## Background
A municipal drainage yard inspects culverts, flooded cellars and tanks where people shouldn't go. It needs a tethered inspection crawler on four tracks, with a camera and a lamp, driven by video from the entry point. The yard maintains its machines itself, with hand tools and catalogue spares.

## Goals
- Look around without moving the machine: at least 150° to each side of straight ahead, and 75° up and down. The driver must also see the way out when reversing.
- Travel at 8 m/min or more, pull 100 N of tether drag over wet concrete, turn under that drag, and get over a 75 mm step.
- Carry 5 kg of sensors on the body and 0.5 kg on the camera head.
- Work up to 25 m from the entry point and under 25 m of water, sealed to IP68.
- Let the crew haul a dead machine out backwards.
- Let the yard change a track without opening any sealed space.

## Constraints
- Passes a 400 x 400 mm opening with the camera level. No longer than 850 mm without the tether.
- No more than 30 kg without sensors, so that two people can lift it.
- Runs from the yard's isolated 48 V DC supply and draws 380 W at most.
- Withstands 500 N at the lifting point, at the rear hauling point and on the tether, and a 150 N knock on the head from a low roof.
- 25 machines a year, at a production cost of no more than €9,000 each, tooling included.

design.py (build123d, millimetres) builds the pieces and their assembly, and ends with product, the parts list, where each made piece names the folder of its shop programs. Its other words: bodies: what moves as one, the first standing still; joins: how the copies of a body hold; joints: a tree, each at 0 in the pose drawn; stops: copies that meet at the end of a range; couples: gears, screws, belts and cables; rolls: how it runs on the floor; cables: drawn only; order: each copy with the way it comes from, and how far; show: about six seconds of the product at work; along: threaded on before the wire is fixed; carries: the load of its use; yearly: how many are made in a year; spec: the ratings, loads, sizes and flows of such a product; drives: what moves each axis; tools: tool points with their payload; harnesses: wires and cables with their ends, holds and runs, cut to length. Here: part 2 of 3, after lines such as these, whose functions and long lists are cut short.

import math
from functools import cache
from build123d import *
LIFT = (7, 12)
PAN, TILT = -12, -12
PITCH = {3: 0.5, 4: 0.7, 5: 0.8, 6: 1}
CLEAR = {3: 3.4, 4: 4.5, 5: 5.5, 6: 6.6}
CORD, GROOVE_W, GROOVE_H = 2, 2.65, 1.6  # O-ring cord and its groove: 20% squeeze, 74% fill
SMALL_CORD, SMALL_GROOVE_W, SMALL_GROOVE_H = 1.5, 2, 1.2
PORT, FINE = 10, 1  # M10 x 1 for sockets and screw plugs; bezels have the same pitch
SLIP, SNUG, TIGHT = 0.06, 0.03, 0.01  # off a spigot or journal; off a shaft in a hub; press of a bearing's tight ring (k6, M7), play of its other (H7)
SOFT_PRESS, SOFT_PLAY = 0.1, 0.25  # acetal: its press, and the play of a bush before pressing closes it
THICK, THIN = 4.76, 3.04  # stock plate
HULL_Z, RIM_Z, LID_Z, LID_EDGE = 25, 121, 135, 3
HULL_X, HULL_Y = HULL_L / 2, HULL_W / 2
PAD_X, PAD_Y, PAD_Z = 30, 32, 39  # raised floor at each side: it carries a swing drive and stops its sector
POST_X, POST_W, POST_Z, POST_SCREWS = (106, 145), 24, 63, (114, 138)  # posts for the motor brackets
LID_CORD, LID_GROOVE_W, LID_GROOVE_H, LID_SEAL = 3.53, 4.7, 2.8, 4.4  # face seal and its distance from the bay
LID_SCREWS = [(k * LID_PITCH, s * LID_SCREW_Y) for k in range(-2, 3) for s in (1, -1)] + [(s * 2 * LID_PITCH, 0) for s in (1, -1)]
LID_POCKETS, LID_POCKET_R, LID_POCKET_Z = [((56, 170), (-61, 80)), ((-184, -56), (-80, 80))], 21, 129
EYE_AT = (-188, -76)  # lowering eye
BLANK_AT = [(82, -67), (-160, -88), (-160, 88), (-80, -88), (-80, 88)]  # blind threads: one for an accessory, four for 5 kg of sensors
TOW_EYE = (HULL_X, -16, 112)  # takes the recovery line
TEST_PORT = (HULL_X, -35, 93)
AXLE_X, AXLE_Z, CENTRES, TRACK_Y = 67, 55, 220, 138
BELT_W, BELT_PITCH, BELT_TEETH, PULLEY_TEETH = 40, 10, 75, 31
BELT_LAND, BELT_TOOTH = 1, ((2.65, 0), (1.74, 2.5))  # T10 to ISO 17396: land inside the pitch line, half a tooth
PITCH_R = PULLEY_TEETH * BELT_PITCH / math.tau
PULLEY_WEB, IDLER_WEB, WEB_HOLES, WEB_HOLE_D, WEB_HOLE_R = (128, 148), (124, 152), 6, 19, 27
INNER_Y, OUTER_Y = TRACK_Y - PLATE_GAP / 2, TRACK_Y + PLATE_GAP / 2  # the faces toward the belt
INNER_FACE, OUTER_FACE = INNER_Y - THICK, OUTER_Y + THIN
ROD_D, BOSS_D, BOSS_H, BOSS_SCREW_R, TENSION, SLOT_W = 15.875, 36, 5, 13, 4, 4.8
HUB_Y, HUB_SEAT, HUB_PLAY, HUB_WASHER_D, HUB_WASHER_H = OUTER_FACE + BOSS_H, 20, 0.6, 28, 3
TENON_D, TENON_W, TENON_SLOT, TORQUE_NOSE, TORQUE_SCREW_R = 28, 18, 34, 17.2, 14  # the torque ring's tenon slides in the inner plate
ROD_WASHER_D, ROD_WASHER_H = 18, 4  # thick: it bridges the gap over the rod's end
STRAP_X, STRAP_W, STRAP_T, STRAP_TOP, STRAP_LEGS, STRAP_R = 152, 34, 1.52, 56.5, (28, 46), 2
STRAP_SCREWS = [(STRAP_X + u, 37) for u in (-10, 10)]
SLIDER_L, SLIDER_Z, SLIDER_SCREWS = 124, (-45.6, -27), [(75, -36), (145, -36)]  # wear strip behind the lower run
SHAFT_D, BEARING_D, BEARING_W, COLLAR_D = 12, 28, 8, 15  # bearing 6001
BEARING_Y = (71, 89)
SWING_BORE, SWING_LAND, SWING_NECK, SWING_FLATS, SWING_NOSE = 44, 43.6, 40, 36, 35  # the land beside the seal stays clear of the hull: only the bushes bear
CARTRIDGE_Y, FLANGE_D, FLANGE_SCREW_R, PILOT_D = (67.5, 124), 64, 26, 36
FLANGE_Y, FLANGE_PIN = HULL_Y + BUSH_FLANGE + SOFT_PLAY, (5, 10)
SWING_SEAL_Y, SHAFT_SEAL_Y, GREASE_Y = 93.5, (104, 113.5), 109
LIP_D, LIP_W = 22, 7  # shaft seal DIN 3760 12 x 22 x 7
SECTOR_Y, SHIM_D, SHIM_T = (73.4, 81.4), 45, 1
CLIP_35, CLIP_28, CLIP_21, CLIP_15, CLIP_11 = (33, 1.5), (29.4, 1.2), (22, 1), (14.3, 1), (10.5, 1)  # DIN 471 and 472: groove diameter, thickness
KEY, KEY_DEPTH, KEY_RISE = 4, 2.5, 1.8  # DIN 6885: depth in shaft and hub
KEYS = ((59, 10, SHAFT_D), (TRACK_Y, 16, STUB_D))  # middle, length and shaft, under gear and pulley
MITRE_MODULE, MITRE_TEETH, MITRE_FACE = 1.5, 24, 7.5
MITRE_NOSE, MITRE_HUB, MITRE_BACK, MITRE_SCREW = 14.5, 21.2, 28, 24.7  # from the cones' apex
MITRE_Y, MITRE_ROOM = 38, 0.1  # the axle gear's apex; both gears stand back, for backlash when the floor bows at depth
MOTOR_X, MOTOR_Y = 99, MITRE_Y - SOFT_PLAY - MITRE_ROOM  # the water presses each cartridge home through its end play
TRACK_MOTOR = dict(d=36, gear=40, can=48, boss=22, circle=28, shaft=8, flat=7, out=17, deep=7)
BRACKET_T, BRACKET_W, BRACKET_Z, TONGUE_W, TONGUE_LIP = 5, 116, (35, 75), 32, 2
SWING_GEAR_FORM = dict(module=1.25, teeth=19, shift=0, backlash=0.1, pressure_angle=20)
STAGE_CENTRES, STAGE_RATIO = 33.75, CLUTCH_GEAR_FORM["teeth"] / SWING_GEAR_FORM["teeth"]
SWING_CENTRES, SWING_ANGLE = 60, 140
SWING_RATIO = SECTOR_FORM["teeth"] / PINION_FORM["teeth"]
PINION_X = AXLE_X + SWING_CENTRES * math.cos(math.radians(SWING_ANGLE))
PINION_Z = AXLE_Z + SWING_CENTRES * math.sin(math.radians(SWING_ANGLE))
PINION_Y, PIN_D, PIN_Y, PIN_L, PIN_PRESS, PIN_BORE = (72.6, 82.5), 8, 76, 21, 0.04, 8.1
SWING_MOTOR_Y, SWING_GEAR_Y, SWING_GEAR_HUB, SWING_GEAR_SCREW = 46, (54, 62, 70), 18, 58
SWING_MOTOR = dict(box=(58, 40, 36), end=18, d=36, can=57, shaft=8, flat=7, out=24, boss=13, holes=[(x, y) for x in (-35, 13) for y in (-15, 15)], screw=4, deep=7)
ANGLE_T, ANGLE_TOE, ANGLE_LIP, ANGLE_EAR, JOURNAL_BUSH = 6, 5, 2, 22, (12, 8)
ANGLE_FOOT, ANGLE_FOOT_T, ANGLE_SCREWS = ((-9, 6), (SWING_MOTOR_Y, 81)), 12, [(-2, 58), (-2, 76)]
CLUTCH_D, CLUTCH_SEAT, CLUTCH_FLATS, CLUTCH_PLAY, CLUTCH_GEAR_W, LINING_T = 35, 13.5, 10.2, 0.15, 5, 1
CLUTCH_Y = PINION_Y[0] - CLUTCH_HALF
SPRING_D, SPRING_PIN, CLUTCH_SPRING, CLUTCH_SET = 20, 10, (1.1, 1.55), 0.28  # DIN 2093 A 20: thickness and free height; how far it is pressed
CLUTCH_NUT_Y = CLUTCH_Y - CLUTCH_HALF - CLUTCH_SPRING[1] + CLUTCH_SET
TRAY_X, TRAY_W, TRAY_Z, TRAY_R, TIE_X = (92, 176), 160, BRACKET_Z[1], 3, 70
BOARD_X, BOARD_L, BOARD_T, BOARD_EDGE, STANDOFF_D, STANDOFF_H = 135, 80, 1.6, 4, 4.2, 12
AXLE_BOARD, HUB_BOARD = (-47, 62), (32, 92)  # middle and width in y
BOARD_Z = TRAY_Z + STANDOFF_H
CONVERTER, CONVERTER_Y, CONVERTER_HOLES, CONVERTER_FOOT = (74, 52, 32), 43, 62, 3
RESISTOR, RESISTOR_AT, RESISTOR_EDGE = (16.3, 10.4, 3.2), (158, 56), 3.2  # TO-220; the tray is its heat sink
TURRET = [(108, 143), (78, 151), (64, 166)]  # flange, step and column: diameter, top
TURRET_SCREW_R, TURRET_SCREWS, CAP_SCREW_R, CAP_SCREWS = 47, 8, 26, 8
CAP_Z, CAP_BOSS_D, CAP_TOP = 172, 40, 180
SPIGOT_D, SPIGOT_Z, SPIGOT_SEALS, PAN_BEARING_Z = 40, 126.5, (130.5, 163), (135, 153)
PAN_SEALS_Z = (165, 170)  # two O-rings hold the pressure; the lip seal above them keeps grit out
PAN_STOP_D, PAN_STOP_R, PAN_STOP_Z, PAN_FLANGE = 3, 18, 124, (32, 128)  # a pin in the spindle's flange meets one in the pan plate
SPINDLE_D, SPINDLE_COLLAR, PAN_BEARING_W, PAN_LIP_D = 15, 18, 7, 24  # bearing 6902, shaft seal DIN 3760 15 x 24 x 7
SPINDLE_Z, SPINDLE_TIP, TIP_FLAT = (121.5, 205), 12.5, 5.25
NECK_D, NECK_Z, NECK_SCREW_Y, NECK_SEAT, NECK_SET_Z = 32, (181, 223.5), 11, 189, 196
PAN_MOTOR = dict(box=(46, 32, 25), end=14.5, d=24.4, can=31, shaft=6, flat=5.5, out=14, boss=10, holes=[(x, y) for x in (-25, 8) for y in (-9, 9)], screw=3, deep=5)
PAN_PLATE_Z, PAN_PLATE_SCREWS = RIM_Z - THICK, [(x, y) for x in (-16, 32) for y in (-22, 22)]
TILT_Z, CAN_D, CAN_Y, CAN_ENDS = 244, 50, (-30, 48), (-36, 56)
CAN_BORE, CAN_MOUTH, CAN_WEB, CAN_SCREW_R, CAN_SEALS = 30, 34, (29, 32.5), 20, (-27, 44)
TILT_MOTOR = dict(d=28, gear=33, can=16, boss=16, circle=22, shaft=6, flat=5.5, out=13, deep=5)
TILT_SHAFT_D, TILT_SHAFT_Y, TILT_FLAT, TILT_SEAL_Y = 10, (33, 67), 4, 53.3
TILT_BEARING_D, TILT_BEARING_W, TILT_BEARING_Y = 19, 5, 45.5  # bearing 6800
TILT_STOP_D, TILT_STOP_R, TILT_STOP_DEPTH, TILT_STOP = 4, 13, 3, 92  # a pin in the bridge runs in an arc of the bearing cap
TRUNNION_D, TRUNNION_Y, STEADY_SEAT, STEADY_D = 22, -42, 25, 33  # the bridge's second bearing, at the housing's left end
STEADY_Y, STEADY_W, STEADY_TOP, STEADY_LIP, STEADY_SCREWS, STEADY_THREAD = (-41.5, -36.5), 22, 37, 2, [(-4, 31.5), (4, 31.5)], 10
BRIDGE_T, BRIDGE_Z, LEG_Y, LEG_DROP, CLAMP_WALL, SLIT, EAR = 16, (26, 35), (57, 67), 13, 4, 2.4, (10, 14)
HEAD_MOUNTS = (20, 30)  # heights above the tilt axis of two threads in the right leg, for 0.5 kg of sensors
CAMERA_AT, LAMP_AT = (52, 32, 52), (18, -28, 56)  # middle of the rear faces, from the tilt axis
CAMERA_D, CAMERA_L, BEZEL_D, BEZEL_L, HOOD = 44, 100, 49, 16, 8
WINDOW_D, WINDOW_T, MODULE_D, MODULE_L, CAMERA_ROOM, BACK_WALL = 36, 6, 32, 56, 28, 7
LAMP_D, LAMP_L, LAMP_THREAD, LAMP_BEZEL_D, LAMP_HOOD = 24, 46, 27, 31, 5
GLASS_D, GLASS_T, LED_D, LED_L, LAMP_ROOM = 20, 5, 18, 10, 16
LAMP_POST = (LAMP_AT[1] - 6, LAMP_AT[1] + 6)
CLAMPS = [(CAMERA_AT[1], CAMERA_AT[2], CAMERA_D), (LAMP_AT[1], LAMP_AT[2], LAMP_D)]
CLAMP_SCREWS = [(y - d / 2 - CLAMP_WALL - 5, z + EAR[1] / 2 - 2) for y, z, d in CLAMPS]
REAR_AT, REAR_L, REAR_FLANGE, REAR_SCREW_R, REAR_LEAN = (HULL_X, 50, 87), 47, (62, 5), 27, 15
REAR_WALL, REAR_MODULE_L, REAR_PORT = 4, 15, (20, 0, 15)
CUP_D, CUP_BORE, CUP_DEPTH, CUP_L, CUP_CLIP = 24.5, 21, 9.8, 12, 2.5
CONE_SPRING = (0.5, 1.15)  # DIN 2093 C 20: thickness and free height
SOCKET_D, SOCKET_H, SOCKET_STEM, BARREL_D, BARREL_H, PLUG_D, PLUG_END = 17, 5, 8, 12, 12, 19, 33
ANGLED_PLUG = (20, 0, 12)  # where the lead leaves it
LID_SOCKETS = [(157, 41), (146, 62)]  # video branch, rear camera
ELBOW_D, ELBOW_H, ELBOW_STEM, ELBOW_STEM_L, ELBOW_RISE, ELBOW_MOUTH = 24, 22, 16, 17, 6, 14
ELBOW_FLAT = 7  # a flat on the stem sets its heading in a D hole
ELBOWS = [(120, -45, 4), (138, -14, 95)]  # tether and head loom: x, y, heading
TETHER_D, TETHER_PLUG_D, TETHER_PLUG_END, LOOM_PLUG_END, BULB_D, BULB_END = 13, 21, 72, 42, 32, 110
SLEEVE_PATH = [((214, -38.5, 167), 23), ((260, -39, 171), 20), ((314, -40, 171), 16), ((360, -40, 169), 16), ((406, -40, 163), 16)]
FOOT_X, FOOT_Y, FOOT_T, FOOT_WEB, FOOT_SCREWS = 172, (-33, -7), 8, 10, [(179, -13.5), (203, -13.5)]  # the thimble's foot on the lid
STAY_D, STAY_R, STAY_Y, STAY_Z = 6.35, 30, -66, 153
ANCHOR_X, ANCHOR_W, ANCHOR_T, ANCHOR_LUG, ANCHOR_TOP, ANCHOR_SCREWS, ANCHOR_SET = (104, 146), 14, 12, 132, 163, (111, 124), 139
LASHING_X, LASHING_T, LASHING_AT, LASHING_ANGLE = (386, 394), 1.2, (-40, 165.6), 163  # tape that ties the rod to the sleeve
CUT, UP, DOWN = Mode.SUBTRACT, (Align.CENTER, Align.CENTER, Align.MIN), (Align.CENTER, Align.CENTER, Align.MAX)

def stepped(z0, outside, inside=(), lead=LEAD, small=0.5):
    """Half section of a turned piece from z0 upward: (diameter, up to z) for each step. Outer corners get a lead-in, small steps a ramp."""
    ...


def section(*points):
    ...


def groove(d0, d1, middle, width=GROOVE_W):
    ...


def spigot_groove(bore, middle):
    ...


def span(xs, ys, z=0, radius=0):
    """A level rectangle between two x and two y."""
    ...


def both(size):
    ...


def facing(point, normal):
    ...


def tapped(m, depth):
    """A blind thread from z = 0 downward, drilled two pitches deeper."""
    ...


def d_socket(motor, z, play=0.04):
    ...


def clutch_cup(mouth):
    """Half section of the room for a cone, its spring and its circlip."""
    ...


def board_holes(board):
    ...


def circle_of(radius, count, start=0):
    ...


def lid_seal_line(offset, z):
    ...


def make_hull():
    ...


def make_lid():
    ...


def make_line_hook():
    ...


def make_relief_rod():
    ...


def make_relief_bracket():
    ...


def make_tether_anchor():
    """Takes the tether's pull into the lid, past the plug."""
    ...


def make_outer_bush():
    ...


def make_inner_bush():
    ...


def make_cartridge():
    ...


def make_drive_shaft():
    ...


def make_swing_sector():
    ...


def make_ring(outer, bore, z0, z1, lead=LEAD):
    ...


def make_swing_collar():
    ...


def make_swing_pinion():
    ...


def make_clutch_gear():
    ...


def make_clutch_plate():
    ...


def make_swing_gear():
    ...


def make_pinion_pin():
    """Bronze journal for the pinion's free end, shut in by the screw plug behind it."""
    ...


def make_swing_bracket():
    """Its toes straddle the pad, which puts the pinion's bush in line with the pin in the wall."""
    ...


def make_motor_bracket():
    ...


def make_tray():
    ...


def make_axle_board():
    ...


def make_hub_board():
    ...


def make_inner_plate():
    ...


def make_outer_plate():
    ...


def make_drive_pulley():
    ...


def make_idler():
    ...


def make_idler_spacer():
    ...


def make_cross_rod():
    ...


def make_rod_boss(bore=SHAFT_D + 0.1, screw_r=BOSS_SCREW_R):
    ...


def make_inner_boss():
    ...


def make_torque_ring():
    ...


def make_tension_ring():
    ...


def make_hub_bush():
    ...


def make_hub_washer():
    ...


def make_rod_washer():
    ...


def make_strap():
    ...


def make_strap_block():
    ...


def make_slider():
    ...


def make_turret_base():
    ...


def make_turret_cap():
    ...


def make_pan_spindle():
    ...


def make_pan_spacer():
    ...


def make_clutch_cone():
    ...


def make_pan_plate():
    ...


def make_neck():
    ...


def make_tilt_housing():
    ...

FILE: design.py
def make_socket_cap():
    end = CAN_SEALS[0] + 3
    with BuildPart() as cap:
        revolve(stepped(TRUNNION_Y, [(TRUNNION_D, CAN_ENDS[0]), (CAN_D, CAN_Y[0]), (CAN_MOUTH - SLIP, end)], [(0, TRUNNION_Y + SOCKET_STEM), (16, CAN_Y[0]), (26, end)]), Axis.Z)
        Hole(PORT / 2)
        revolve(spigot_groove(CAN_MOUTH, CAN_SEALS[0]), Axis.Z, mode=CUT)
        with Locations(facing((0, 0, CAN_ENDS[0]), (0, 0, -1))):
            with PolarLocations(CAN_SCREW_R, 4, 45):
                CounterBoreHole(CLEAR[3] / 2, 6 / 2, CAN_Y[0] - CAN_ENDS[0] - 3)
    return cap.part


def tilt_stop_arc(z):
    with BuildSketch(Plane.XY.offset(z)) as slot:
        with BuildLine(mode=Mode.PRIVATE) as middle:
            CenterArc((0, 0), TILT_STOP_R, -90 - TILT_STOP, 2 * TILT_STOP)
        SlotArc(middle.edge(), TILT_STOP_D + 0.5)
    return slot.sketch


def make_bearing_cap():
    seat = TILT_BEARING_Y + TILT_BEARING_W
    with BuildPart() as cap:
        revolve(stepped(CAN_SEALS[1] - 3, [(CAN_MOUTH - SLIP, CAN_Y[1]), (CAN_D, CAN_ENDS[1])],
                        [(CUP_D + 1, TILT_BEARING_Y), (TILT_BEARING_D + TIGHT, seat), (15, seat + 0.4), (TILT_SHAFT_D + 0.2, CAN_ENDS[1])]), Axis.Z)
        revolve(spigot_groove(CAN_MOUTH, CAN_SEALS[1]), Axis.Z, mode=CUT)
        extrude(tilt_stop_arc(CAN_ENDS[1]), TILT_STOP_DEPTH, both=True, mode=CUT)
        revolve(groove(TILT_SHAFT_D, TILT_SHAFT_D + 2 * GROOVE_H + 0.2, TILT_SEAL_Y), Axis.Z, mode=CUT)
        with Locations((0, 0, CAN_ENDS[1])):
            with PolarLocations(CAN_SCREW_R, 4, 45):
                CounterBoreHole(CLEAR[3] / 2, 6 / 2, CAN_ENDS[1] - CAN_Y[1] - 3)
    return cap.part


def make_tilt_shaft():
    start, end = TILT_SHAFT_Y
    with BuildPart() as shaft:
        revolve(stepped(start, [(CUP_D, start + CUP_L), (SHAFT_D, TILT_BEARING_Y), (TILT_SHAFT_D + TIGHT, TILT_BEARING_Y + TILT_BEARING_W), (TILT_SHAFT_D - SNUG, end)]), Axis.Z)
        revolve(clutch_cup(start), Axis.Z, mode=CUT)
        extrude(span(both(TILT_SHAFT_D), (TILT_FLAT, TILT_SHAFT_D), sum(LEG_Y) / 2), 3.5, both=True, mode=CUT)
    return shaft.part


def make_head_bridge():
    """Lies flat: x runs along the tilt axis and y up from it."""
    with BuildPart() as bridge:
        with BuildSketch() as plan:
            add(span((LAMP_AT[1], LEG_Y[1]), BRIDGE_Z))
            add(span(LEG_Y, (-LEG_DROP, BRIDGE_Z[1])))
            add(span(LAMP_POST, (BRIDGE_Z[0], LAMP_AT[2])))
            for (y, z, d), (ear, top) in zip(CLAMPS, CLAMP_SCREWS):
                with Locations((y, z)):
                    Circle(d / 2 + CLAMP_WALL - 0.5)
                add(span((ear - EAR[0] / 2, y), (top - EAR[1], top)))
            corners = plan.vertices()
            hollow = [v for v in corners if sum(plan.face().is_inside(Vector(v) + Vector(0.5, 0).rotate(Axis.Z, a)) for a in range(5, 360, 30)) > 6]
            proud = [Vector(v) for v in corners if sum(plan.face().is_inside(Vector(v) + Vector(0.5, 0).rotate(Axis.Z, a)) for a in range(5, 360, 30)) < 5]
            fillet(hollow, 3.5)
            fillet([plan.vertices().sort_by_distance(p)[0] for p in proud], 1.5)
            for y, z, d in CLAMPS:
                with Locations((y, z)):
                    Circle(d / 2 + 0.02, mode=CUT)
                add(span((y - d / 2 - CLAMP_WALL - EAR[0] - 1, y), (z - SLIT / 2, z + SLIT / 2)), mode=CUT)
        extrude(amount=BRIDGE_T / 2, both=True)
        with Locations(facing((sum(LEG_Y) / 2, 0, 0), (1, 0, 0))):
            Hole(TILT_SHAFT_D / 2)
        with Locations(facing((sum(LEG_Y) / 2, TILT_STOP_R, 0), (1, 0, 0))):
            Hole(TILT_STOP_D / 2)
        with Locations(*[facing((LAMP_POST[0], z, x), (-1, 0, 0)) for x, z in STEADY_SCREWS]):
            add(tapped(4, STEADY_THREAD), mode=CUT)
        with Locations(*[facing((LEG_Y[1], z, 0), (1, 0, 0)) for z in HEAD_MOUNTS]):
            add(tapped(4, 6.5), mode=CUT)
        with Locations(facing((sum(LEG_Y) / 2, 0, 0), (0, -1, 0))):
            Cylinder(5 / 2, LEG_DROP, align=UP, mode=CUT)
        for (_, z, _), (ear, top) in zip(CLAMPS, CLAMP_SCREWS):
            with Locations(facing((ear, top, 0), (0, 1, 0))):
                Cylinder(4 / 2, EAR[1], align=DOWN, mode=CUT)
                Cylinder(CLEAR[4] / 2, top - z, align=DOWN, mode=CUT)
    return bridge.part


def make_steady_leg():
    """Holds the bridge's left end; its lips straddle the bridge."""
    outer, inner = STEADY_Y
    with BuildPart() as leg:
        with BuildSketch(Plane.XY.offset(outer)) as plate:
            Circle(STEADY_D / 2)
            add(span(both(STEADY_W / 2), (-STEADY_TOP, 0)))
            fillet([v for v in plate.vertices() if -STEADY_TOP < v.Y < -1], 6)
            Circle(STEADY_SEAT / 2, mode=CUT)
        extrude(amount=inner - outer)
        extrude(span(both(STEADY_W / 2), (-STEADY_TOP, -BRIDGE_Z[0]), inner), LAMP_POST[0] + STEADY_LIP - inner)
        extrude(span(both((BRIDGE_T + SLIP) / 2), (-STEADY_TOP, 0), LAMP_POST[0]), STEADY_LIP, mode=CUT)
        with Locations(*[(x, -z, outer) for x, z in STEADY_SCREWS]):
            Hole(CLEAR[4] / 2)
    return leg.part


def make_steady_bush():
    return make_ring(STEADY_SEAT + SOFT_PRESS, TRUNNION_D + SOFT_PLAY, *STEADY_Y)


def make_camera_barrel(length, module, outside, back_wall):
    """Housing with a window seat, its O-ring groove and the bezel's thread at the front."""
    with BuildPart() as barrel:
        revolve(stepped(0, [*outside, (CAMERA_D, length)], [(0, back_wall), (CAMERA_ROOM, length - WINDOW_T - module - GROOVE_H), (MODULE_D + 0.1, length - WINDOW_T), (WINDOW_D + 0.1, length)]), Axis.Z)
        revolve(groove(WINDOW_D, WINDOW_D + 2 * GROOVE_H, length - WINDOW_T / 2), Axis.Z, mode=CUT)
        revolve(groove(CAMERA_D - 1.6, BEZEL_D, length - BEZEL_L - 1.5, 3), Axis.Z, mode=CUT)
    return barrel.part


def make_camera_housing():
    with BuildPart() as housing:
        add(make_camera_barrel(CAMERA_L, MODULE_L, [], BACK_WALL))
        Hole(PORT / 2)
    return housing.part


def make_rear_housing():
    with BuildPart() as housing:
        add(make_camera_barrel(REAR_L, REAR_MODULE_L, [REAR_FLANGE], REAR_WALL))
        extrude(span((REAR_PORT[0], CAMERA_D), both(CAMERA_D), REAR_PORT[2]), SOCKET_D / 2 + 0.5, both=True, mode=CUT)
        with Locations(facing(REAR_PORT, (1, 0, 0))):
            Cylinder(PORT / 2, REAR_PORT[0], align=DOWN, mode=CUT)
        with PolarLocations(REAR_SCREW_R, 4, 45):
            Hole(CLEAR[3] / 2)
    return housing.part


def make_bezel(outer, thread, aperture, hood):
    with BuildPart() as bezel:
        revolve(stepped(-BEZEL_L, [(outer, hood)], [(thread, 0), (aperture, 3), (outer - 6, hood)]), Axis.Z)
        revolve(groove(aperture, thread + 0.4, -1.5, 3), Axis.Z, mode=CUT)
    return bezel.part


def make_camera_bezel():
    return make_bezel(BEZEL_D, CAMERA_D, WINDOW_D - 5, HOOD)


def make_lamp_bezel():
    return make_bezel(LAMP_BEZEL_D, LAMP_THREAD, GLASS_D - 3, LAMP_HOOD)


def make_camera_window():
    with BuildPart() as window:
        revolve(stepped(-WINDOW_T, [(WINDOW_D, 0)]), Axis.Z)
    return window.part


def make_lamp_housing():
    with BuildPart() as housing:
        revolve(stepped(0, [(LAMP_D, LAMP_L - BEZEL_L), (LAMP_THREAD, LAMP_L)],
                        [(0, BACK_WALL), (LAMP_ROOM, LAMP_L - GLASS_T - LED_L), (LED_D + 0.04, LAMP_L - GLASS_T), (GLASS_D + 0.1, LAMP_L)]), Axis.Z)
        revolve(groove(GLASS_D, GLASS_D + 2 * SMALL_GROOVE_H, LAMP_L - GLASS_T / 2, SMALL_GROOVE_W), Axis.Z, mode=CUT)
        Hole(PORT / 2)
    return housing.part


# ======== Bought units
def make_belt():
    def at(s, h):
        """The point s along the loop from the middle of the drive pulley's wrap, h outside the pitch line."""
        loop, quarter = BELT_TEETH * BELT_PITCH, PITCH_R * math.pi / 2
        s = (s + loop / 2) % loop - loop / 2
        run = min(max(abs(s) - quarter, 0), CENTRES)
        turn = (abs(s) - run) / PITCH_R
        return run - (PITCH_R + h) * math.cos(turn), math.copysign((PITCH_R + h) * math.sin(turn), -s)
    tooth = [(-u, depth) for u, depth in BELT_TOOTH] + list(BELT_TOOTH[::-1]) + [(BELT_PITCH / 2, 0)]
    with BuildPart() as belt:
        with BuildSketch():
            with Locations((CENTRES / 2, 0)):
                SlotCenterToCenter(CENTRES, 2 * AXLE_Z)
            Polygon(*[at(k * BELT_PITCH + u, -BELT_LAND - depth) for k in range(BELT_TEETH) for u, depth in tooth], align=None, mode=CUT)
        extrude(amount=BELT_W / 2, both=True)
    return belt.part


def make_mitre_gear(hub, start):
    """Straight bevel gear of 45 degrees, its apex at the origin and its hub toward +z; start is the angle of a tooth gap."""
    pitch, lean = MITRE_MODULE * MITRE_TEETH / 2, math.sqrt(0.5)
    cone, alpha = pitch / lean, math.radians(20)
    toe = 1 - MITRE_FACE / cone
    involute = lambda a: math.tan(a) - a
    gap = lambda h: (cone + h) * (math.pi * MITRE_MODULE / 4 / cone + involute(math.acos(min(cone * math.cos(alpha) / (cone + h), 1))) - involute(alpha)) + 0.05
    heights = [k * MITRE_MODULE for k in (-1.25, -0.6, 0, 0.6, 1.2)]
    flank = [(h, gap(h)) for h in heights] + [(h, -gap(h)) for h in heights[::-1]]
    tip = (pitch + MITRE_MODULE * lean, pitch - MITRE_MODULE * lean)
    cutter = Solid.make_loft([Wire.make_polygon([Vector(pitch + h * lean, w, pitch - h * lean) * k for h, w in flank]) for k in (toe - 0.02, 1.02)], ruled=True)
    with BuildPart() as gear:
        revolve(section((0, MITRE_NOSE), (2 * pitch * toe - MITRE_NOSE, MITRE_NOSE), (tip[0] * toe, tip[1] * toe), tip, (2 * pitch - MITRE_HUB, MITRE_HUB),
                        (hub / 2, MITRE_HUB), (hub / 2, MITRE_BACK), (0, MITRE_BACK)), Axis.Z)
        with PolarLocations(0, MITRE_TEETH, start):
            add(cutter, mode=CUT)
        with Locations(facing((0, 0, MITRE_SCREW), (1, 0, 0))):
            Cylinder(4 / 2, hub, align=UP, mode=CUT)
    return gear.part


def make_axle_gear():
    with BuildPart() as gear:
        add(make_mitre_gear(24, 180 / MITRE_TEETH))
        revolve(stepped(MITRE_BACK, [(17, BEARING_Y[0] - MITRE_Y)], lead=0), Axis.Z)  # bears on the inner ring
        Hole(SHAFT_D / 2, 2 * MITRE_BACK)
        extrude(span((0, SHAFT_D / 2 + KEY_RISE), both(KEY / 2)), 2 * MITRE_BACK, mode=CUT)
    return gear.part


def make_motor_gear():
    with BuildPart() as gear:
        add(make_mitre_gear(20, 0))
        extrude(d_socket(TRACK_MOTOR, 0), MITRE_BACK, mode=CUT)
    return gear.part


def make_gear_motor(d, gear, can, boss, circle, shaft, deep, **_):
    with BuildPart() as motor:
        revolve(stepped(-gear - can, [(d - 2, 8 - gear - can), (d - 0.6, -gear), (d, 0), (boss, 2)], [(0, -8), (shaft + 0.1, 2)]), Axis.Z)
        with PolarLocations(circle / 2, 4, 45):
            Cylinder(3 / 2, deep, align=DOWN, mode=CUT)
    return motor.part


def make_worm_motor(box, end, d, can, shaft, boss, holes, screw, deep, **_):
    length, width, height = box
    with BuildPart() as motor:
        extrude(span((end - length, end), both(width / 2), radius=3), -height)
        Cylinder(boss / 2, 1, align=UP)
        with Locations(facing((end - length, 0, -height / 2), (-1, 0, 0))):
            Cylinder(d / 2, can, align=UP)
        fillet(motor.faces().sort_by(Axis.X)[0].edges(), 1.5)
        with Locations((0, 0, -height)):
            Cylinder(8, 5, align=DOWN)  # angle sensor on the output shaft
        with Locations((0, 0, -8)):
            Cylinder(shaft / 2 + 0.05, 10, align=UP, mode=CUT)
        with Locations(*holes):
            Cylinder(screw / 2, deep, align=DOWN, mode=CUT)
    return motor.part


def make_motor_shaft(shaft, flat, out, **_):
    with BuildPart() as rotor:
        revolve(stepped(-8, [(shaft, out)]), Axis.Z)
        extrude(span((flat - shaft / 2, shaft), both(shaft), 3), out, mode=CUT)
    return rotor.part


def make_converter():
    length, width, height = CONVERTER
    with BuildPart() as converter:
        extrude(span(both(length / 2), both(width / 2), radius=2), height)
        extrude(span(both(8), both(CONVERTER_HOLES / 2 + 5), radius=3), CONVERTER_FOOT)
        with Locations((0, 0, height)):
            with GridLocations(0, 5, 1, 9):
                Box(length, 2.5, 4, align=DOWN, mode=CUT)
        with GridLocations(0, CONVERTER_HOLES, 1, 2):
            Hole(CLEAR[3] / 2)
    return converter.part


def make_brake_resistor():
    length, width, height = RESISTOR
    with BuildPart() as resistor:
        extrude(span((-RESISTOR_EDGE, length - RESISTOR_EDGE), both(width / 2)), height)
        Hole(3.2 / 2)
    return resistor.part


def make_camera_module(length, leds):
    with BuildPart() as module:
        revolve(stepped(-length, [(MODULE_D, 0)], [(0, -5), (MODULE_D - 3, 0)]), Axis.Z)
        revolve(stepped(-5, [(14 if leds else 22, -0.5)], [(0, -2), (10 if leds else 18, -0.5)]), Axis.Z)  # lens barrel
        if leds:
            with Locations((0, 0, -5)):
                with PolarLocations(11, leds):
                    Cylinder(2.5, 3.5, align=UP)
    return module.part


def make_led_module():
    with BuildPart() as module:
        revolve(section((0, -LED_L), (LED_D / 2, -LED_L), (LED_D / 2, 0), (LED_D / 2 - 1, 0), (2.5, -6), (0, -6)), Axis.Z)
    return module.part


def make_socket():
    with BuildPart() as socket:
        revolve(stepped(-SOCKET_STEM, [(PORT, 0), (SOCKET_D, SOCKET_H), (BARREL_D, BARREL_H)]), Axis.Z)
        revolve(groove(11, 11 + 2 * SMALL_GROOVE_W, 0, 2 * SMALL_GROOVE_H), Axis.Z, mode=CUT)
        with Locations(*[(0, y, 2) for y in both(SOCKET_D / 2)]):
            Box(SOCKET_D, 2, SOCKET_H, align=UP, mode=CUT)  # spanner flats
    return socket.part


def make_straight_plug():
    with BuildPart() as plug:
        revolve(section((0, BARREL_H), (BARREL_D / 2, BARREL_H), (BARREL_D / 2, SOCKET_H), (PLUG_D / 2 - 1, SOCKET_H), (PLUG_D / 2, SOCKET_H + 1),
                        (PLUG_D / 2, 17), (PLUG_D / 2 - 1.5, 21), (4.5, PLUG_END), (0, PLUG_END)), Axis.Z)
    return plug.part


def make_angled_plug():
    with BuildPart() as plug:
        revolve(stepped(SOCKET_H, [(15, 18)], lead=1), Axis.Z)
        with Locations(facing(ANGLED_PLUG, (1, 0, 0))):
            Cone(5, 3.5, ANGLED_PLUG[0], align=DOWN)
        Cylinder(BARREL_D / 2, BARREL_H, align=UP, mode=CUT)
    return plug.part


def make_elbow():
    with BuildPart() as elbow:
        revolve(stepped(-ELBOW_STEM_L, [(ELBOW_STEM, 0), (ELBOW_D + 2, 4), (ELBOW_D - 2, ELBOW_H + 12)], lead=0), Axis.Z)
        fillet(elbow.edges().group_by(Axis.Z)[-1], 2)
        revolve(groove(19, 19 + 2 * SMALL_GROOVE_W, 0, 2 * SMALL_GROOVE_H), Axis.Z, mode=CUT)
        extrude(span((ELBOW_FLAT, ELBOW_STEM), both(ELBOW_STEM)), -ELBOW_STEM_L, mode=CUT)
        with Locations(ELBOW_PORT):
            Cylinder(SOCKET_D / 2, ELBOW_MOUTH, align=UP)
            Cylinder(BARREL_D / 2, ELBOW_MOUTH + BARREL_H, align=UP)
    return elbow.part


def make_elbow_plug(steps):
    with BuildPart() as plug:
        revolve(stepped(ELBOW_MOUTH, steps, [(BARREL_D, ELBOW_MOUTH + BARREL_H), (0, steps[-1][1])]), Axis.Z)
        with Locations((0, 0, ELBOW_MOUTH + 3)):
            with PolarLocations(steps[0][0] / 2 + 0.8, 8):
                Cylinder(1.6, steps[0][1] - ELBOW_MOUTH - 6, align=UP, mode=CUT)  # grip flutes of the locking sleeve
    return plug.part


@cache
def make_tether_sleeve():
    start, r = TETHER_PLUG_END, BULB_D / 2
    with BuildPart() as bulb:
        revolve(section((0, start), (r, start), (r, BULB_END - 12), (r - 8, BULB_END), (0, BULB_END)), Axis.Z)
        fillet([e for e in bulb.edges().filter_by(GeomType.CIRCLE) if e.radius > r - 1], 5)
    with BuildPart() as sleeve:
        for point, d in SLEEVE_PATH:
            with BuildSketch(Plane(point, x_dir=(0, 1, 0), z_dir=(1, 0, 0))):
                Circle(d / 2)
        loft()
        add(ELBOW_PLACES[0] * ELBOW_PORT * bulb.part)
        add(make_tether_anchor(), mode=CUT)
    return sleeve.part


def make_lashing():
    big, small = SLEEVE_PATH[-1][1] / 2 + LASHING_T, STAY_D / 2 + LASHING_T
    reach = big + small - LASHING_T
    with BuildPart() as lashing:
        with BuildSketch(Plane.YZ.offset(LASHING_X[0])):
            with Locations(Pos(LASHING_AT) * Rot(0, 0, LASHING_ANGLE)):
                Circle(big)
                Polygon((0.4 * big, -0.9 * big), (reach + 0.4 * small, -0.9 * small), (reach + 0.4 * small, 0.9 * small), (0.4 * big, 0.9 * big), align=None)
                with Locations((reach, 0)):
                    Circle(small)
        extrude(amount=LASHING_X[1] - LASHING_X[0])
        add([make_tether_sleeve(), make_relief_rod()], mode=CUT)
    return lashing.part


def make_eye_bolt():
    with BuildPart() as bolt:
        revolve(stepped(-8, [(6, 0), (17, 4), (10, 7)]), Axis.Z)
        with Locations((0, 0, 17.5)):
            Torus(11, 3, rotation=(90, 0, 0))
    return bolt.part


# ======== Standard parts
@cache
def make_screw(m, length, head="cap"):
    with BuildPart() as screw:
        revolve(stepped(-length, [(m, 0)], lead=0), Axis.Z)
        chamfer(screw.edges().group_by(Axis.Z)[0], 0.12 * m)
        top, key = {"cap": (m, {3: 2.5, 4: 3, 5: 4, 6: 5}), "button": (0.55 * m, {3: 2, 4: 2.5, 5: 3, 6: 4}), "sunk": (0, {3: 2}), "set": (0, {3: 1.5, 4: 2, 5: 2.5})}[head]
        if head == "cap":
            Cylinder({3: 5.5, 4: 7, 5: 8.5, 6: 10}[m] / 2, m, align=UP)
            chamfer(screw.edges().group_by(Axis.Z)[-1], 0.1 * m)
        if head == "button":
            r = {3: 5.7, 4: 7.6, 5: 9.5, 6: 10.5}[m] / 2
            with BuildSketch(Plane.XZ):
                with BuildLine():
                    Polyline((0.45 * r, top), (0, top), (0, 0), (r, 0), (r, 0.15 * top))
                    RadiusArc((r, 0.15 * top), (0.45 * r, top), -1.2 * r)
                make_face()
            revolve(axis=Axis.Z)
        if head == "sunk":
            Cone(m / 2, 1.12 * m, 0.62 * m, align=DOWN)
        with BuildSketch(Plane.XY.offset(top)):
            RegularPolygon(key[m] / 2, 6, major_radius=False)
        extrude(amount=-0.45 * m, mode=CUT)
    return screw.part


def make_nut(m):
    with BuildPart() as nut:
        with BuildSketch():
            RegularPolygon({10: 16, 16: 24}[m] / 2, 6, major_radius=False)
            Circle(m / 2, mode=CUT)
        extrude(amount=m / 2)
    return nut.part


def make_disc_spring(thickness, free_height, pressed=0):
    outer, inner, height = SPRING_D / 2, SPRING_PIN / 2 + 0.1, free_height - pressed
    with BuildPart() as spring:
        revolve(section((outer, 0), (outer, thickness), (inner, height), (inner, height - thickness)), Axis.Z)
    return spring.part


@cache
def make_o_ring(bore, cord=CORD):
    with BuildPart() as ring:
        Torus((bore + cord) / 2, cord / 2)
    return ring.part


def make_lid_seal():
    with BuildPart() as seal:
        path = lid_seal_line(0, 0).wire()
        with BuildSketch(Plane(path @ 0, z_dir=path % 0)):
            Circle(LID_CORD / 2)
        sweep(path=path)
    return seal.part


def make_lip_seal(shaft, bore):
    r, rim = (shaft - SNUG) / 2, bore / 2
    with BuildPart() as seal:
        revolve(section((r + 1.5, 0), (rim - 0.3, 0), (rim, 0.7), (rim, LIP_W - 0.7), (rim - 0.3, LIP_W), (rim - 1.3, LIP_W), (rim - 1.3, 2),
                        (r + 2.3, 2), (r + 2.3, LIP_W - 0.4), (r + 1.6, LIP_W - 0.4), (r, 5), (r + 1.4, 2)), Axis.Z)
    return seal.part


def make_circlip(groove_d, thickness, width, lug, way=1):
    """DIN 471 on a shaft (way 1) or DIN 472 in a bore (way -1), sprung into its groove."""
    r = groove_d / 2
    with BuildPart() as clip:
        with BuildSketch():
            if way < 0:
                Circle(r)
            with Locations((0, 0.2 * way * width)):
                Circle(r + 0.8 * way * width, mode=Mode.ADD if way > 0 else CUT)
            with PolarLocations(r + way * (lug / 2 + 0.05), 2, -90 - 40 * lug / r, 160 * lug / r):
                Circle(lug / 2)
                Circle(lug / 5, mode=CUT)
            if way > 0:
                Circle(r, mode=CUT)
            Rectangle(0.6 * lug, 2 * r, align=(Align.CENTER, Align.MAX), mode=CUT)
        extrude(amount=thickness)
    return clip.part


def make_spring_pin(d, length):
    with BuildPart() as pin:
        revolve(stepped(-length, [(d, 0)], [(0.6 * d, 0)]), Axis.Z)
        extrude(span((0, d), both(0.2)), -length, mode=CUT)
    return pin.part


@cache
def make_key(length, shaft):
    with BuildPart() as key:
        with BuildSketch(Plane.YZ.offset(shaft / 2 - KEY_DEPTH)):
            SlotOverall(length, KEY, rotation=90)
        extrude(amount=KEY)
    return key.part


def make_disc(d, z0, z1):
    with BuildPart() as disc:
        revolve(stepped(z0, [(d, z1)]), Axis.Z)
    return disc.part


def make_screw_plug():
    with BuildPart() as plug:
        revolve(stepped(-8, [(PORT, 0), (14, 3)]), Axis.Z)
        with BuildSketch(Plane.XY.offset(3)):
            RegularPolygon(5 / 2, 6, major_radius=False)
        extrude(amount=-5, mode=CUT)
    return plug.part


# ======== Places. The front half is the rear half turned about z; side 1 of each half carries the sector.
def outward(side):
    return Rot(-90 * side, 0, 0)


def motor_place(side):
    return Pos(MOTOR_X, side * MOTOR_Y, AXLE_Z) * Rot(0, -90, 0)


def up(z, flipped=False):
    return Pos(0, 0, z) * Rot(180 * flipped, 0, 0)


def copies(piece, places, *within):
    """The piece at each place, and there at each of the places that follow."""
    for inner in within:
        places = [a * b for a in places for b in inner]
    return [place * piece for place in places]


HALVES = [Rot(0, 0, 0), Rot(0, 0, 180)]
PAIRS = [half * Pos(AXLE_X, 0, AXLE_Z) * Rot(0, -lift, 0) for half, lift in zip(HALVES, LIFT)]
CORNERS = [(h, side) for h in (0, 1) for side in (1, -1)]
AXLES = [PAIRS[h] * outward(side) for h, side in CORNERS]
IDLERS = [axle * Pos(CENTRES, 0, 0) for axle in AXLES]
MOTORS = [HALVES[h] * motor_place(side) for h, side in CORNERS]
ROTORS = [motor * Rot(0, 0, -side * LIFT[h]) for motor, (h, side) in zip(MOTORS, CORNERS)]
SWING_DRIVE = Pos(PINION_X, SWING_MOTOR_Y, PINION_Z) * outward(1)
SWINGS = [half * SWING_DRIVE for half in HALVES]
WORM_DRIVE = SWING_DRIVE * Pos(0, STAGE_CENTRES)
WORMS = [half * WORM_DRIVE for half in HALVES]
WORM_SHAFTS = [worm * Rot(0, 0, 5 * 360 / SWING_GEAR_FORM["teeth"] - 90) for worm in WORMS]
PINIONS = [swing * Rot(0, 0, lift * SWING_RATIO - SWING_ANGLE) for swing, lift in zip(SWINGS, LIFT)]
CLUTCH_SIDES = [pinion * up(CLUTCH_Y - SWING_MOTOR_Y, flipped) * up(CLUTCH_GEAR_W / 2) for pinion in PINIONS for flipped in (False, True)]
BOARDS = [(HALVES[h] * Pos(BOARD_X, board[0], BOARD_Z), board) for h, board in ((0, AXLE_BOARD), (1, AXLE_BOARD), (0, HUB_BOARD))]
BOARD_POSTS = [place * Pos(x, y) for place, board in BOARDS for x, y in board_holes(board)]
SUPPLY = HALVES[1] * Pos(BOARD_X, CONVERTER_Y, TRAY_Z + THIN)
DUMP = Pos(*RESISTOR_AT, TRAY_Z + THIN)
PAN_DRIVE = up(PAN_PLATE_Z) * Rot(0, 0, 180)
PANNED = Rot(0, 0, PAN)
SPINDLE = PANNED * Rot(0, 0, 180)
CAN = PANNED * up(TILT_Z) * outward(1)
TILTED = PANNED * up(TILT_Z) * Rot(0, TILT, 0)
TILT_AXLE = TILTED * outward(1)
CUPS = [SPINDLE * up(SPINDLE_Z[0]), TILT_AXLE * up(TILT_SHAFT_Y[0])]
CAMERA, LAMP = (TILTED * Pos(at) * Rot(0, -90, 0) for at in (CAMERA_AT, LAMP_AT))
REAR = Pos(REAR_AT) * Rot(0, 90, 0) * Rot(0, 0, 180 - REAR_LEAN)
FRONTS = [CAMERA * up(CAMERA_L), REAR * up(REAR_L)]
SOCKETS = [CAMERA * up(0, True), LAMP * up(0, True), REAR * facing(REAR_PORT, (1, 0, 0)), *[Pos(x, y, LID_Z) for x, y in LID_SOCKETS], CAN * up(TRUNNION_Y, True) * Rot(0, 0, -25)]
ELBOW_PORT = up(ELBOW_H) * Rot(0, 90 - ELBOW_RISE, 0)
ELBOW_PLACES = [Pos(x, y, LID_Z) * Rot(0, 0, heading) for x, y, heading in ELBOWS]
PLUGS = [*[swing * up(HULL_Y - SWING_MOTOR_Y) for swing in SWINGS], facing(TEST_PORT, (1, 0, 0))]


def upright(y, thickness=0):
    """A flat module piece in each corner, its middle y from the hull's."""
    return [PAIRS[h] * Pos(0, side * y + thickness / 2, 0) * Rot(90, 0, 0) for h, side in CORNERS]


def on_plates(points, y, way=1):
    return [PAIRS[h] * facing((x, side * y, z), (0, side * way, 0)) for h, side in CORNERS for x, z in points]


if __name__ == "__main__":
    inner_ring, outer_ring = make_ring(17.1, SHAFT_D, 0, BEARING_W, 0.3), make_ring(BEARING_D, 17.7, 0, BEARING_W, 0.3)
    idler_bearing_y = (IDLER_WEB[0], IDLER_WEB[1] - BEARING_W)
    elbow, socket, plug = make_elbow(), make_socket(), make_straight_plug()
    assembly = Compound(children=[
        Pos() * make_hull(),  # Hull-1
        Pos() * make_lid(),  # Lid-1
        up(RIM_Z - LID_GROOVE_H + LID_CORD / 2) * make_lid_seal(),  # Lid seal-1
        *copies(make_ring(10, 5.3, 0, 1, 0), [Pos(x, y, LID_Z) for x, y in LID_SCREWS]),  # Lid washer
        *copies(make_screw(5, 25), [Pos(x, y, LID_Z + 1) for x, y in LID_SCREWS]),  # Lid screw
        *copies(make_eye_bolt(), [Pos(*EYE_AT, LID_Z), Pos(TOW_EYE) * Rot(0, 90, 0)]),  # Eye bolt
        *copies(make_screw(4, 6, "button"), [Pos(x, y, LID_Z) for x, y in BLANK_AT]),  # Blanking screw
        Pos() * make_line_hook(),  # Line hook-1
        *copies(make_ring(16, PORT, 0, 1.5, 0), PLUGS),  # Plug seal
        *copies(make_screw_plug(), PLUGS, [up(1.5)]),  # Screw plug

        *copies(make_outer_bush(), AXLES),  # Outer bush
        *copies(make_inner_bush(), AXLES),  # Inner bush
        *copies(make_cartridge(), AXLES),  # Cartridge
        *copies(make_o_ring(SWING_BORE - 2 * GROOVE_H), AXLES, [up(SWING_SEAL_Y)]),  # Swing O-ring
        *copies(make_o_ring(SHAFT_D), AXLES, [up(y) for y in SHAFT_SEAL_Y]),  # Shaft O-ring
        *copies(make_lip_seal(SHAFT_D, LIP_D), AXLES, [up(CARTRIDGE_Y[1] - LIP_W - 0.3)]),  # Lip seal
        *copies(make_screw(3, 4, "set"), AXLES, [facing((x, 0, GREASE_Y), (x, 0, 0)) for x in both(FLANGE_D / 2 - 0.5)]),  # Grease plug
        *copies(inner_ring, AXLES, [up(y) for y in BEARING_Y]),  # Axle bearing inner
        *copies(outer_ring, AXLES, [up(y) for y in BEARING_Y]),  # Axle bearing outer
        *copies(make_circlip(*CLIP_28, 2.9, 4.8, -1), AXLES, [up(BEARING_Y[0] - CLIP_28[1])]),  # Bore circlip
        *copies(make_ring(SHIM_D, SWING_NOSE + 0.1, -SHIM_T, 0, 0), AXLES, [up(SECTOR_Y[0])]),  # Cartridge shim
        *copies(make_circlip(*CLIP_35, 3.9, 5.6), AXLES, [up(SECTOR_Y[0] - SHIM_T - CLIP_35[1])]),  # Cartridge circlip
        *copies(make_drive_shaft(), AXLES),  # Drive shaft
        *copies(make_key(*KEYS[0][1:]), AXLES, [up(KEYS[0][0])]),  # Gear key
        *copies(make_key(*KEYS[1][1:]), AXLES, [up(KEYS[1][0])]),  # Pulley key
        *copies(make_axle_gear(), AXLES, [up(MITRE_Y)]),  # Axle mitre gear
        *copies(make_screw(4, 4, "set"), AXLES, [facing((SHAFT_D / 2 - KEY_DEPTH + KEY + 4, 0, MITRE_Y + MITRE_SCREW), (1, 0, 0))]),  # Axle gear screw

        *copies(make_motor_bracket(), HALVES),  # Motor bracket
        *copies(make_gear_motor(**TRACK_MOTOR), MOTORS),  # Track motor
        *copies(make_motor_shaft(**TRACK_MOTOR), ROTORS),  # Track motor shaft
        *copies(make_screw(3, 10), MOTORS, [up(BRACKET_T)], circle_of(TRACK_MOTOR["circle"] / 2, 4, 45)),  # Track motor screw
        *copies(make_motor_gear(), ROTORS, [up(MOTOR_X - AXLE_X - MITRE_ROOM, True)]),  # Motor mitre gear
        *copies(make_screw(4, 6, "set"), ROTORS, [facing((TRACK_MOTOR["flat"] - TRACK_MOTOR["shaft"] / 2 + 6, 0, MOTOR_X - AXLE_X - MITRE_ROOM - MITRE_SCREW), (1, 0, 0))]),  # Motor gear screw

        *copies(make_swing_sector(), AXLES[::2], [Rot(0, 0, -SWING_ANGLE)]),  # Swing sector
        *copies(make_swing_collar(), AXLES[1::2]),  # Swing collar
        *copies(make_swing_bracket(), HALVES),  # Swing bracket
        *copies(make_screw(5, 20), HALVES, [Pos(x, y, PAD_Z + ANGLE_FOOT_T) for x, y in ANGLE_SCREWS]),  # Swing bracket screw
        *copies(make_ring(JOURNAL_BUSH[0] + SNUG, PIN_D, -JOURNAL_BUSH[1], 0), SWINGS, [up(ANGLE_T)]),  # Pinion bush
        *copies(make_worm_motor(**SWING_MOTOR), WORMS),  # Swing motor
        *copies(make_motor_shaft(**SWING_MOTOR), WORM_SHAFTS),  # Swing motor shaft
        *copies(make_screw(4, 12), WORMS, [Pos(x, y, ANGLE_T) for x, y in SWING_MOTOR["holes"]]),  # Swing motor screw
        *copies(make_swing_gear(), WORM_SHAFTS, [up(-SWING_MOTOR_Y)]),  # Swing gear
        *copies(make_screw(4, 6, "set"), WORM_SHAFTS, [facing((SWING_MOTOR["flat"] - SWING_MOTOR["shaft"] / 2 + 6, 0, SWING_GEAR_SCREW - SWING_MOTOR_Y), (1, 0, 0))]),  # Swing gear screw
        *copies(make_clutch_gear(), SWINGS, [up(CLUTCH_Y - SWING_MOTOR_Y) * Rot(0, 0, -90)]),  # Clutch gear
        *copies(make_ring(CLUTCH_D, CLUTCH_SEAT + CLUTCH_PLAY, 0, LINING_T, 0), CLUTCH_SIDES),  # Clutch lining
        *copies(make_clutch_plate(), CLUTCH_SIDES, [up(LINING_T)]),  # Clutch plate
        *copies(make_disc_spring(*CLUTCH_SPRING, CLUTCH_SET), CLUTCH_SIDES[1::2], [up(LINING_T + THIN)]),  # Clutch spring
        *copies(make_nut(SPRING_PIN), PINIONS, [up(CLUTCH_NUT_Y - SWING_MOTOR_Y, True)]),  # Clutch nut
        *copies(make_swing_pinion(), PINIONS, [up(-SWING_MOTOR_Y)]),  # Swing pinion
        *copies(make_pinion_pin(), SWINGS, [up(-SWING_MOTOR_Y)]),  # Pinion pin

        *copies(make_inner_plate(), upright(INNER_Y - THICK / 2, THICK)),  # Inner plate
        *copies(make_outer_plate(), upright(OUTER_Y + THIN / 2, THIN)),  # Outer plate
        *copies(make_screw(4, 10), AXLES, [up(INNER_Y)], circle_of(FLANGE_SCREW_R, 4, 45)),  # Cartridge screw
        *copies(make_spring_pin(*FLANGE_PIN), AXLES, [up(INNER_Y)], circle_of(FLANGE_SCREW_R, 2, 90)),  # Flange pin
        *copies(make_drive_pulley(), AXLES),  # Drive pulley
        *copies(make_circlip(*CLIP_11, 1.8, 3.3), AXLES, [up(PULLEY_WEB[0] - CLIP_11[1]), up(PULLEY_WEB[1])]),  # Pulley circlip
        *copies(make_belt(), AXLES, [up(TRACK_Y)]),  # Track belt
        *copies(make_hub_bush(), AXLES),  # Hub bush
        *copies(make_hub_washer(), AXLES, [up(HUB_Y + HUB_PLAY)]),  # Hub washer
        *copies(make_screw(6, 12), AXLES, [up(HUB_Y + HUB_PLAY + HUB_WASHER_H)]),  # Hub screw
        *copies(make_cross_rod(), IDLERS[::2]),  # Cross rod
        *copies(make_idler(), IDLERS),  # Idler
        *copies(inner_ring, IDLERS, [up(y) for y in idler_bearing_y]),  # Idler bearing inner
        *copies(outer_ring, IDLERS, [up(y) for y in idler_bearing_y]),  # Idler bearing outer
        *copies(make_idler_spacer(), IDLERS),  # Idler spacer
        *copies(make_inner_boss(), IDLERS, [up(INNER_FACE, True)]),  # Inner boss
        *copies(make_torque_ring(), IDLERS),  # Torque ring
        *copies(make_rod_boss(), IDLERS, [up(OUTER_FACE)]),  # Rod boss
        *copies(make_tension_ring(), IDLERS, [up(OUTER_Y, True)]),  # Tension ring
        *copies(make_screw(4, 14), IDLERS, [up(INNER_FACE - BOSS_H, True)], circle_of(TORQUE_SCREW_R, 2, 90)),  # Inner tension screw
        *copies(make_screw(4, 12), IDLERS, [up(HUB_Y)], circle_of(BOSS_SCREW_R, 2, 90)),  # Outer tension screw
        *copies(make_rod_washer(), IDLERS, [up(HUB_Y)]),  # Rod washer
        *copies(make_screw(6, 14), IDLERS, [up(HUB_Y + ROD_WASHER_H)]),  # Rod screw
        *copies(make_slider(), [PAIRS[h] * Pos(CENTRES / 2, side * INNER_Y, 0) * Rot(90, 90 - 90 * side, 0) for h, side in CORNERS]),  # Slider
        *copies(make_strap_block(), upright(TRACK_Y)),  # Strap block
        *copies(make_screw(5, 16, "button"), on_plates(STRAP_SCREWS + SLIDER_SCREWS, INNER_FACE, -1)),  # Block screw
        *copies(make_strap(), [PAIRS[h] * Pos(STRAP_X, side * TRACK_Y, 0) * Rot(0, 0, 90 - 90 * side) for h, side in CORNERS]),  # Strap
        *copies(make_screw(5, 16), on_plates(STRAP_SCREWS, OUTER_FACE + STRAP_T)),  # Strap screw

        *copies(make_tray(), HALVES, [up(TRAY_Z)]),  # Tray
        *copies(make_screw(5, 25, "button"), HALVES, [Pos(x, 0, TRAY_Z + THIN) for x in POST_SCREWS]),  # Tray screw
        *copies(make_ring(STANDOFF_D, 3, 0, STANDOFF_H, 0), BOARD_POSTS, [up(-STANDOFF_H)]),  # Standoff
        *copies(make_axle_board(), [place for place, _ in BOARDS[:2]]),  # Axle board
        BOARDS[2][0] * make_hub_board(),  # Hub board-1
        *copies(make_screw(3, 6), BOARD_POSTS, [up(BOARD_T)]),  # Board screw
        SUPPLY * make_converter(),  # Converter-1
        *copies(make_screw(3, 6), [SUPPLY * Pos(0, y, CONVERTER_FOOT) for y in both(CONVERTER_HOLES / 2)]),  # Converter screw
        DUMP * make_brake_resistor(),  # Brake resistor-1
        DUMP * up(RESISTOR[2]) * make_screw(3, 6),  # Resistor screw-1

        Pos() * make_turret_base(),  # Turret base-1
        *copies(make_screw(4, 16, "button"), [up(TURRET[0][1])], circle_of(TURRET_SCREW_R, TURRET_SCREWS)),  # Turret screw
        Pos() * make_turret_cap(),  # Turret cap-1
        *copies(make_screw(4, 12), [up(CAP_Z)], circle_of(CAP_SCREW_R, CAP_SCREWS)),  # Cap screw
        *copies(make_ring(19.2, SPINDLE_D, 0, PAN_BEARING_W, 0.3), [up(z) for z in PAN_BEARING_Z]),  # Pan bearing inner
        *copies(make_ring(BEARING_D, 19.7, 0, PAN_BEARING_W, 0.3), [up(z) for z in PAN_BEARING_Z]),  # Pan bearing outer
        *copies(make_o_ring(SPIGOT_D - 2 * GROOVE_H), [up(z) for z in SPIGOT_SEALS]),  # Spigot O-ring
        *copies(make_o_ring(SPINDLE_D), [up(z) for z in PAN_SEALS_Z]),  # Pan O-ring
        up(CAP_TOP, True) * make_lip_seal(SPINDLE_D, PAN_LIP_D),  # Pan seal-1
        SPINDLE * make_pan_spindle(),  # Pan spindle-1
        SPINDLE * make_pan_spacer(),  # Pan spacer-1
        SPINDLE * up(PAN_BEARING_Z[1] + PAN_BEARING_W) * make_circlip(*CLIP_15, 2.2, 3.6),  # Pan circlip-1
        SPINDLE * facing((PAN_STOP_R + PAN_STOP_D / 2, 0, PAN_STOP_Z), (-1, 0, 0)) * make_disc(PAN_STOP_D + TIGHT, 0, 8),  # Spindle pin-1
        Pos(PAN_STOP_R, 0, PAN_PLATE_Z) * make_disc(PAN_STOP_D + TIGHT, 0, 10),  # Pan stop pin-1
        *copies(make_clutch_cone(), CUPS),  # Clutch cone
        *copies(make_disc_spring(*CONE_SPRING), CUPS, [up(CUP_CLIP)]),  # Cone spring
        *copies(make_circlip(*CLIP_21, 2.4, 4.2, -1), CUPS, [up(CUP_CLIP - CLIP_21[1])]),  # Cone circlip
        up(PAN_PLATE_Z) * make_pan_plate(),  # Pan plate-1
        *copies(make_screw(4, 12), [Pos(x, y) * up(PAN_PLATE_Z, True) for x, y in PAN_PLATE_SCREWS]),  # Pan plate screw
        PAN_DRIVE * make_worm_motor(**PAN_MOTOR),  # Pan motor-1
        PANNED * PAN_DRIVE * make_motor_shaft(**PAN_MOTOR),  # Pan motor shaft-1
        *copies(make_screw(3, 8, "sunk"), [PAN_DRIVE * Pos(x, y, THICK) for x, y in PAN_MOTOR["holes"]]),  # Pan motor screw
        PANNED * make_neck(),  # Neck-1
        *copies(make_screw(4, 35), [PANNED * Pos(0, y) * up(NECK_SEAT, True) for y in both(NECK_SCREW_Y)]),  # Neck screw
        SPINDLE * facing((TIP_FLAT + 8, 0, NECK_SET_Z), (1, 0, 0)) * make_screw(5, 8, "set"),  # Head set screw-1
        TILT_AXLE * facing((0, TILT_FLAT + 8, sum(LEG_Y) / 2), (0, 1, 0)) * make_screw(5, 8, "set"),  # Head set screw-2

        CAN * make_tilt_housing(),  # Tilt housing-1
        CAN * make_socket_cap(),  # Socket cap-1
        CAN * make_bearing_cap(),  # Bearing cap-1
        *copies(make_o_ring(CAN_MOUTH - 2 * GROOVE_H), [CAN * up(y) for y in CAN_SEALS]),  # Cap O-ring
        *copies(make_screw(3, 10), [CAN * up(CAN_Y[0] - 3, True), CAN * up(CAN_Y[1] + 3)], circle_of(CAN_SCREW_R, 4, 45)),  # Housing screw
        CAN * up(CAN_WEB[0]) * make_gear_motor(**TILT_MOTOR),  # Tilt motor-1
        TILT_AXLE * up(CAN_WEB[0]) * make_motor_shaft(**TILT_MOTOR),  # Tilt motor shaft-1
        *copies(make_screw(3, 8, "sunk"), [CAN * up(CAN_WEB[1])], circle_of(TILT_MOTOR["circle"] / 2, 4, 45)),  # Tilt motor screw
        TILT_AXLE * make_tilt_shaft(),  # Tilt shaft-1
        CAN * up(TILT_BEARING_Y) * make_ring(12.9, TILT_SHAFT_D, 0, TILT_BEARING_W, 0.2),  # Tilt bearing inner-1
        CAN * up(TILT_BEARING_Y) * make_ring(TILT_BEARING_D, 13.4, 0, TILT_BEARING_W, 0.3),  # Tilt bearing outer-1
        CAN * up(TILT_SEAL_Y) * make_o_ring(TILT_SHAFT_D),  # Tilt O-ring-1
        CAN * make_ring(16, TILT_SHAFT_D + 0.2, CAN_ENDS[1], LEG_Y[0], 0),  # Thrust washer-1
        TILTED * Plane.YZ.location * make_head_bridge(),  # Head bridge-1
        TILT_AXLE * Pos(0, -TILT_STOP_R, CAN_ENDS[1] - TILT_STOP_DEPTH + 0.5) * make_disc(TILT_STOP_D + TIGHT, 0, 12),  # Tilt stop pin-1
        TILT_AXLE * make_steady_leg(),  # Steady leg-1
        TILT_AXLE * make_steady_bush(),  # Steady bush-1
        *copies(make_screw(4, 16, "button"), [TILT_AXLE * Pos(x, -z) * up(STEADY_Y[0], True) for x, z in STEADY_SCREWS]),  # Steady screw
        *copies(make_screw(4, 14), [TILTED * Pos(0, y, z) for y, z in CLAMP_SCREWS]),  # Clamp screw
        *copies(make_screw(4, 6, "button"), [TILTED * facing((0, LEG_Y[1], z), (0, 1, 0)) for z in HEAD_MOUNTS]),  # Head blanking screw

        CAMERA * make_camera_housing(),  # Camera housing-1
        REAR * make_rear_housing(),  # Rear housing-1
        *copies(make_screw(3, 12), [REAR * up(REAR_FLANGE[1])], circle_of(REAR_SCREW_R, 4, 45)),  # Rear housing screw
        *copies(make_camera_bezel(), FRONTS),  # Camera bezel
        *copies(make_camera_window(), FRONTS),  # Camera window
        *copies(make_o_ring(WINDOW_D), FRONTS, [up(-WINDOW_T / 2)]),  # Window O-ring
        FRONTS[0] * up(-WINDOW_T) * make_camera_module(MODULE_L, 0),  # Camera module-1
        FRONTS[1] * up(-WINDOW_T) * make_camera_module(REAR_MODULE_L, 8),  # Rear camera module-1
        *copies(make_o_ring(CAMERA_ROOM), [front * up(-WINDOW_T - length - CORD / 2) for front, length in zip(FRONTS, (MODULE_L, REAR_MODULE_L))]),  # Module O-ring
        LAMP * make_lamp_housing(),  # Lamp housing-1
        LAMP * up(LAMP_L) * make_lamp_bezel(),  # Lamp bezel-1
        LAMP * up(LAMP_L) * make_disc(GLASS_D, -GLASS_T, 0),  # Lamp glass-1
        LAMP * up(LAMP_L - GLASS_T / 2) * make_o_ring(GLASS_D, SMALL_CORD),  # Lamp O-ring-1
        LAMP * up(LAMP_L - GLASS_T) * make_led_module(),  # LED module-1

        SOCKETS[0] * socket,  # Camera socket-1
        SOCKETS[1] * socket,  # Lamp socket-1
        *copies(socket, SOCKETS[2::2]),  # Socket
        SOCKETS[3] * socket,  # Video socket-1
        SOCKETS[5] * socket,  # Tilt socket-1
        *copies(make_o_ring(11, SMALL_CORD), SOCKETS, [up(SMALL_GROOVE_H - SMALL_CORD / 2)]),  # Socket O-ring
        SOCKETS[0] * plug,  # Camera plug-1
        SOCKETS[1] * plug,  # Lamp plug-1
        *copies(plug, SOCKETS[2::2]),  # Straight plug
        SOCKETS[3] * plug,  # Video plug-1
        SOCKETS[5] * make_angled_plug(),  # Angled plug-1
        ELBOW_PLACES[0] * elbow,  # Tether elbow-1
        ELBOW_PLACES[1] * elbow,  # Loom elbow-1
        *copies(make_o_ring(19, SMALL_CORD), ELBOW_PLACES, [up(SMALL_GROOVE_H - SMALL_CORD / 2)]),  # Elbow O-ring
        *copies(make_nut(ELBOW_STEM), [Pos(x, y) * up(LID_POCKET_Z, True) for x, y, _ in ELBOWS]),  # Elbow nut
        ELBOW_PLACES[0] * ELBOW_PORT * make_elbow_plug([(TETHER_PLUG_D, TETHER_PLUG_END)]),  # Tether plug-1
        ELBOW_PLACES[1] * ELBOW_PORT * make_elbow_plug([(PLUG_D, LOOM_PLUG_END - 8), (15, LOOM_PLUG_END)]),  # Loom plug-1
        Pos() * make_tether_sleeve(),  # Tether sleeve-1
        Pos() * make_tether_anchor(),  # Tether anchor-1
        *copies(make_screw(6, 16), [Pos(x, y, LID_Z + FOOT_T) for x, y in FOOT_SCREWS]),  # Anchor screw
        Pos(0, STAY_Y) * make_relief_bracket(),  # Relief bracket-1
        *copies(make_screw(5, 20), [Pos(x, STAY_Y, LID_Z + ANCHOR_T) for x in ANCHOR_SCREWS]),  # Relief screw
        Pos() * make_relief_rod(),  # Relief rod-1
        Pos(ANCHOR_SET, STAY_Y, STAY_Z + STAY_D / 2 + 6) * make_screw(5, 6, "set"),  # Relief set screw-1
        Pos() * make_lashing(),  # Lashing-1
    ])


# ======== The product
ALUMINIUM, SHEET, STAINLESS, GEAR_STEEL, ACETAL = "aluminium 6061-T6", "aluminium 5052-H32", "stainless steel 316", "case-hardening steel 16MnCr5", "acetal (POM)"
BROWN, BLACK, BRIGHT = "#2b1712 anodised aluminium", "#151112 anodised aluminium", "stainless steel"
CORNER_NAMES, PAIR_NAMES = ["rear right", "rear left", "front left", "front right"], ["rear", "front"]
Z_UP, Z_DOWN = [0, 0, 1], [0, 0, -1]


def point(place, x=0, y=0, z=0):
    return list((place * Pos(x, y, z)).position)


def way(place, x=0, y=0, z=0):
    return list((place * Pos(x, y, z)).position - place.position)


def of(k, *pieces, each=1):
    """The copies of these pieces that belong to corner, pair or camera k."""
    return [f"{piece}-{k * each + i + 1}" for piece in pieces for i in range(each)]


def thread(male, d, z0, z1, pitch=None, at=(0, 0)):
    return {"male": male, "d": d, "pitch": pitch or PITCH[d], "from": [*at, z0], "to": [*at, z1]}


def coupling(male, place=Pos(), mouth=0):
    """The M12 x 1 thread by which a plug's locking ring holds it on its socket."""
    return {"male": male, "d": BARREL_D, "pitch": FINE, "from": point(place, z=mouth + SOCKET_H), "to": point(place, z=mouth + BARREL_H)}
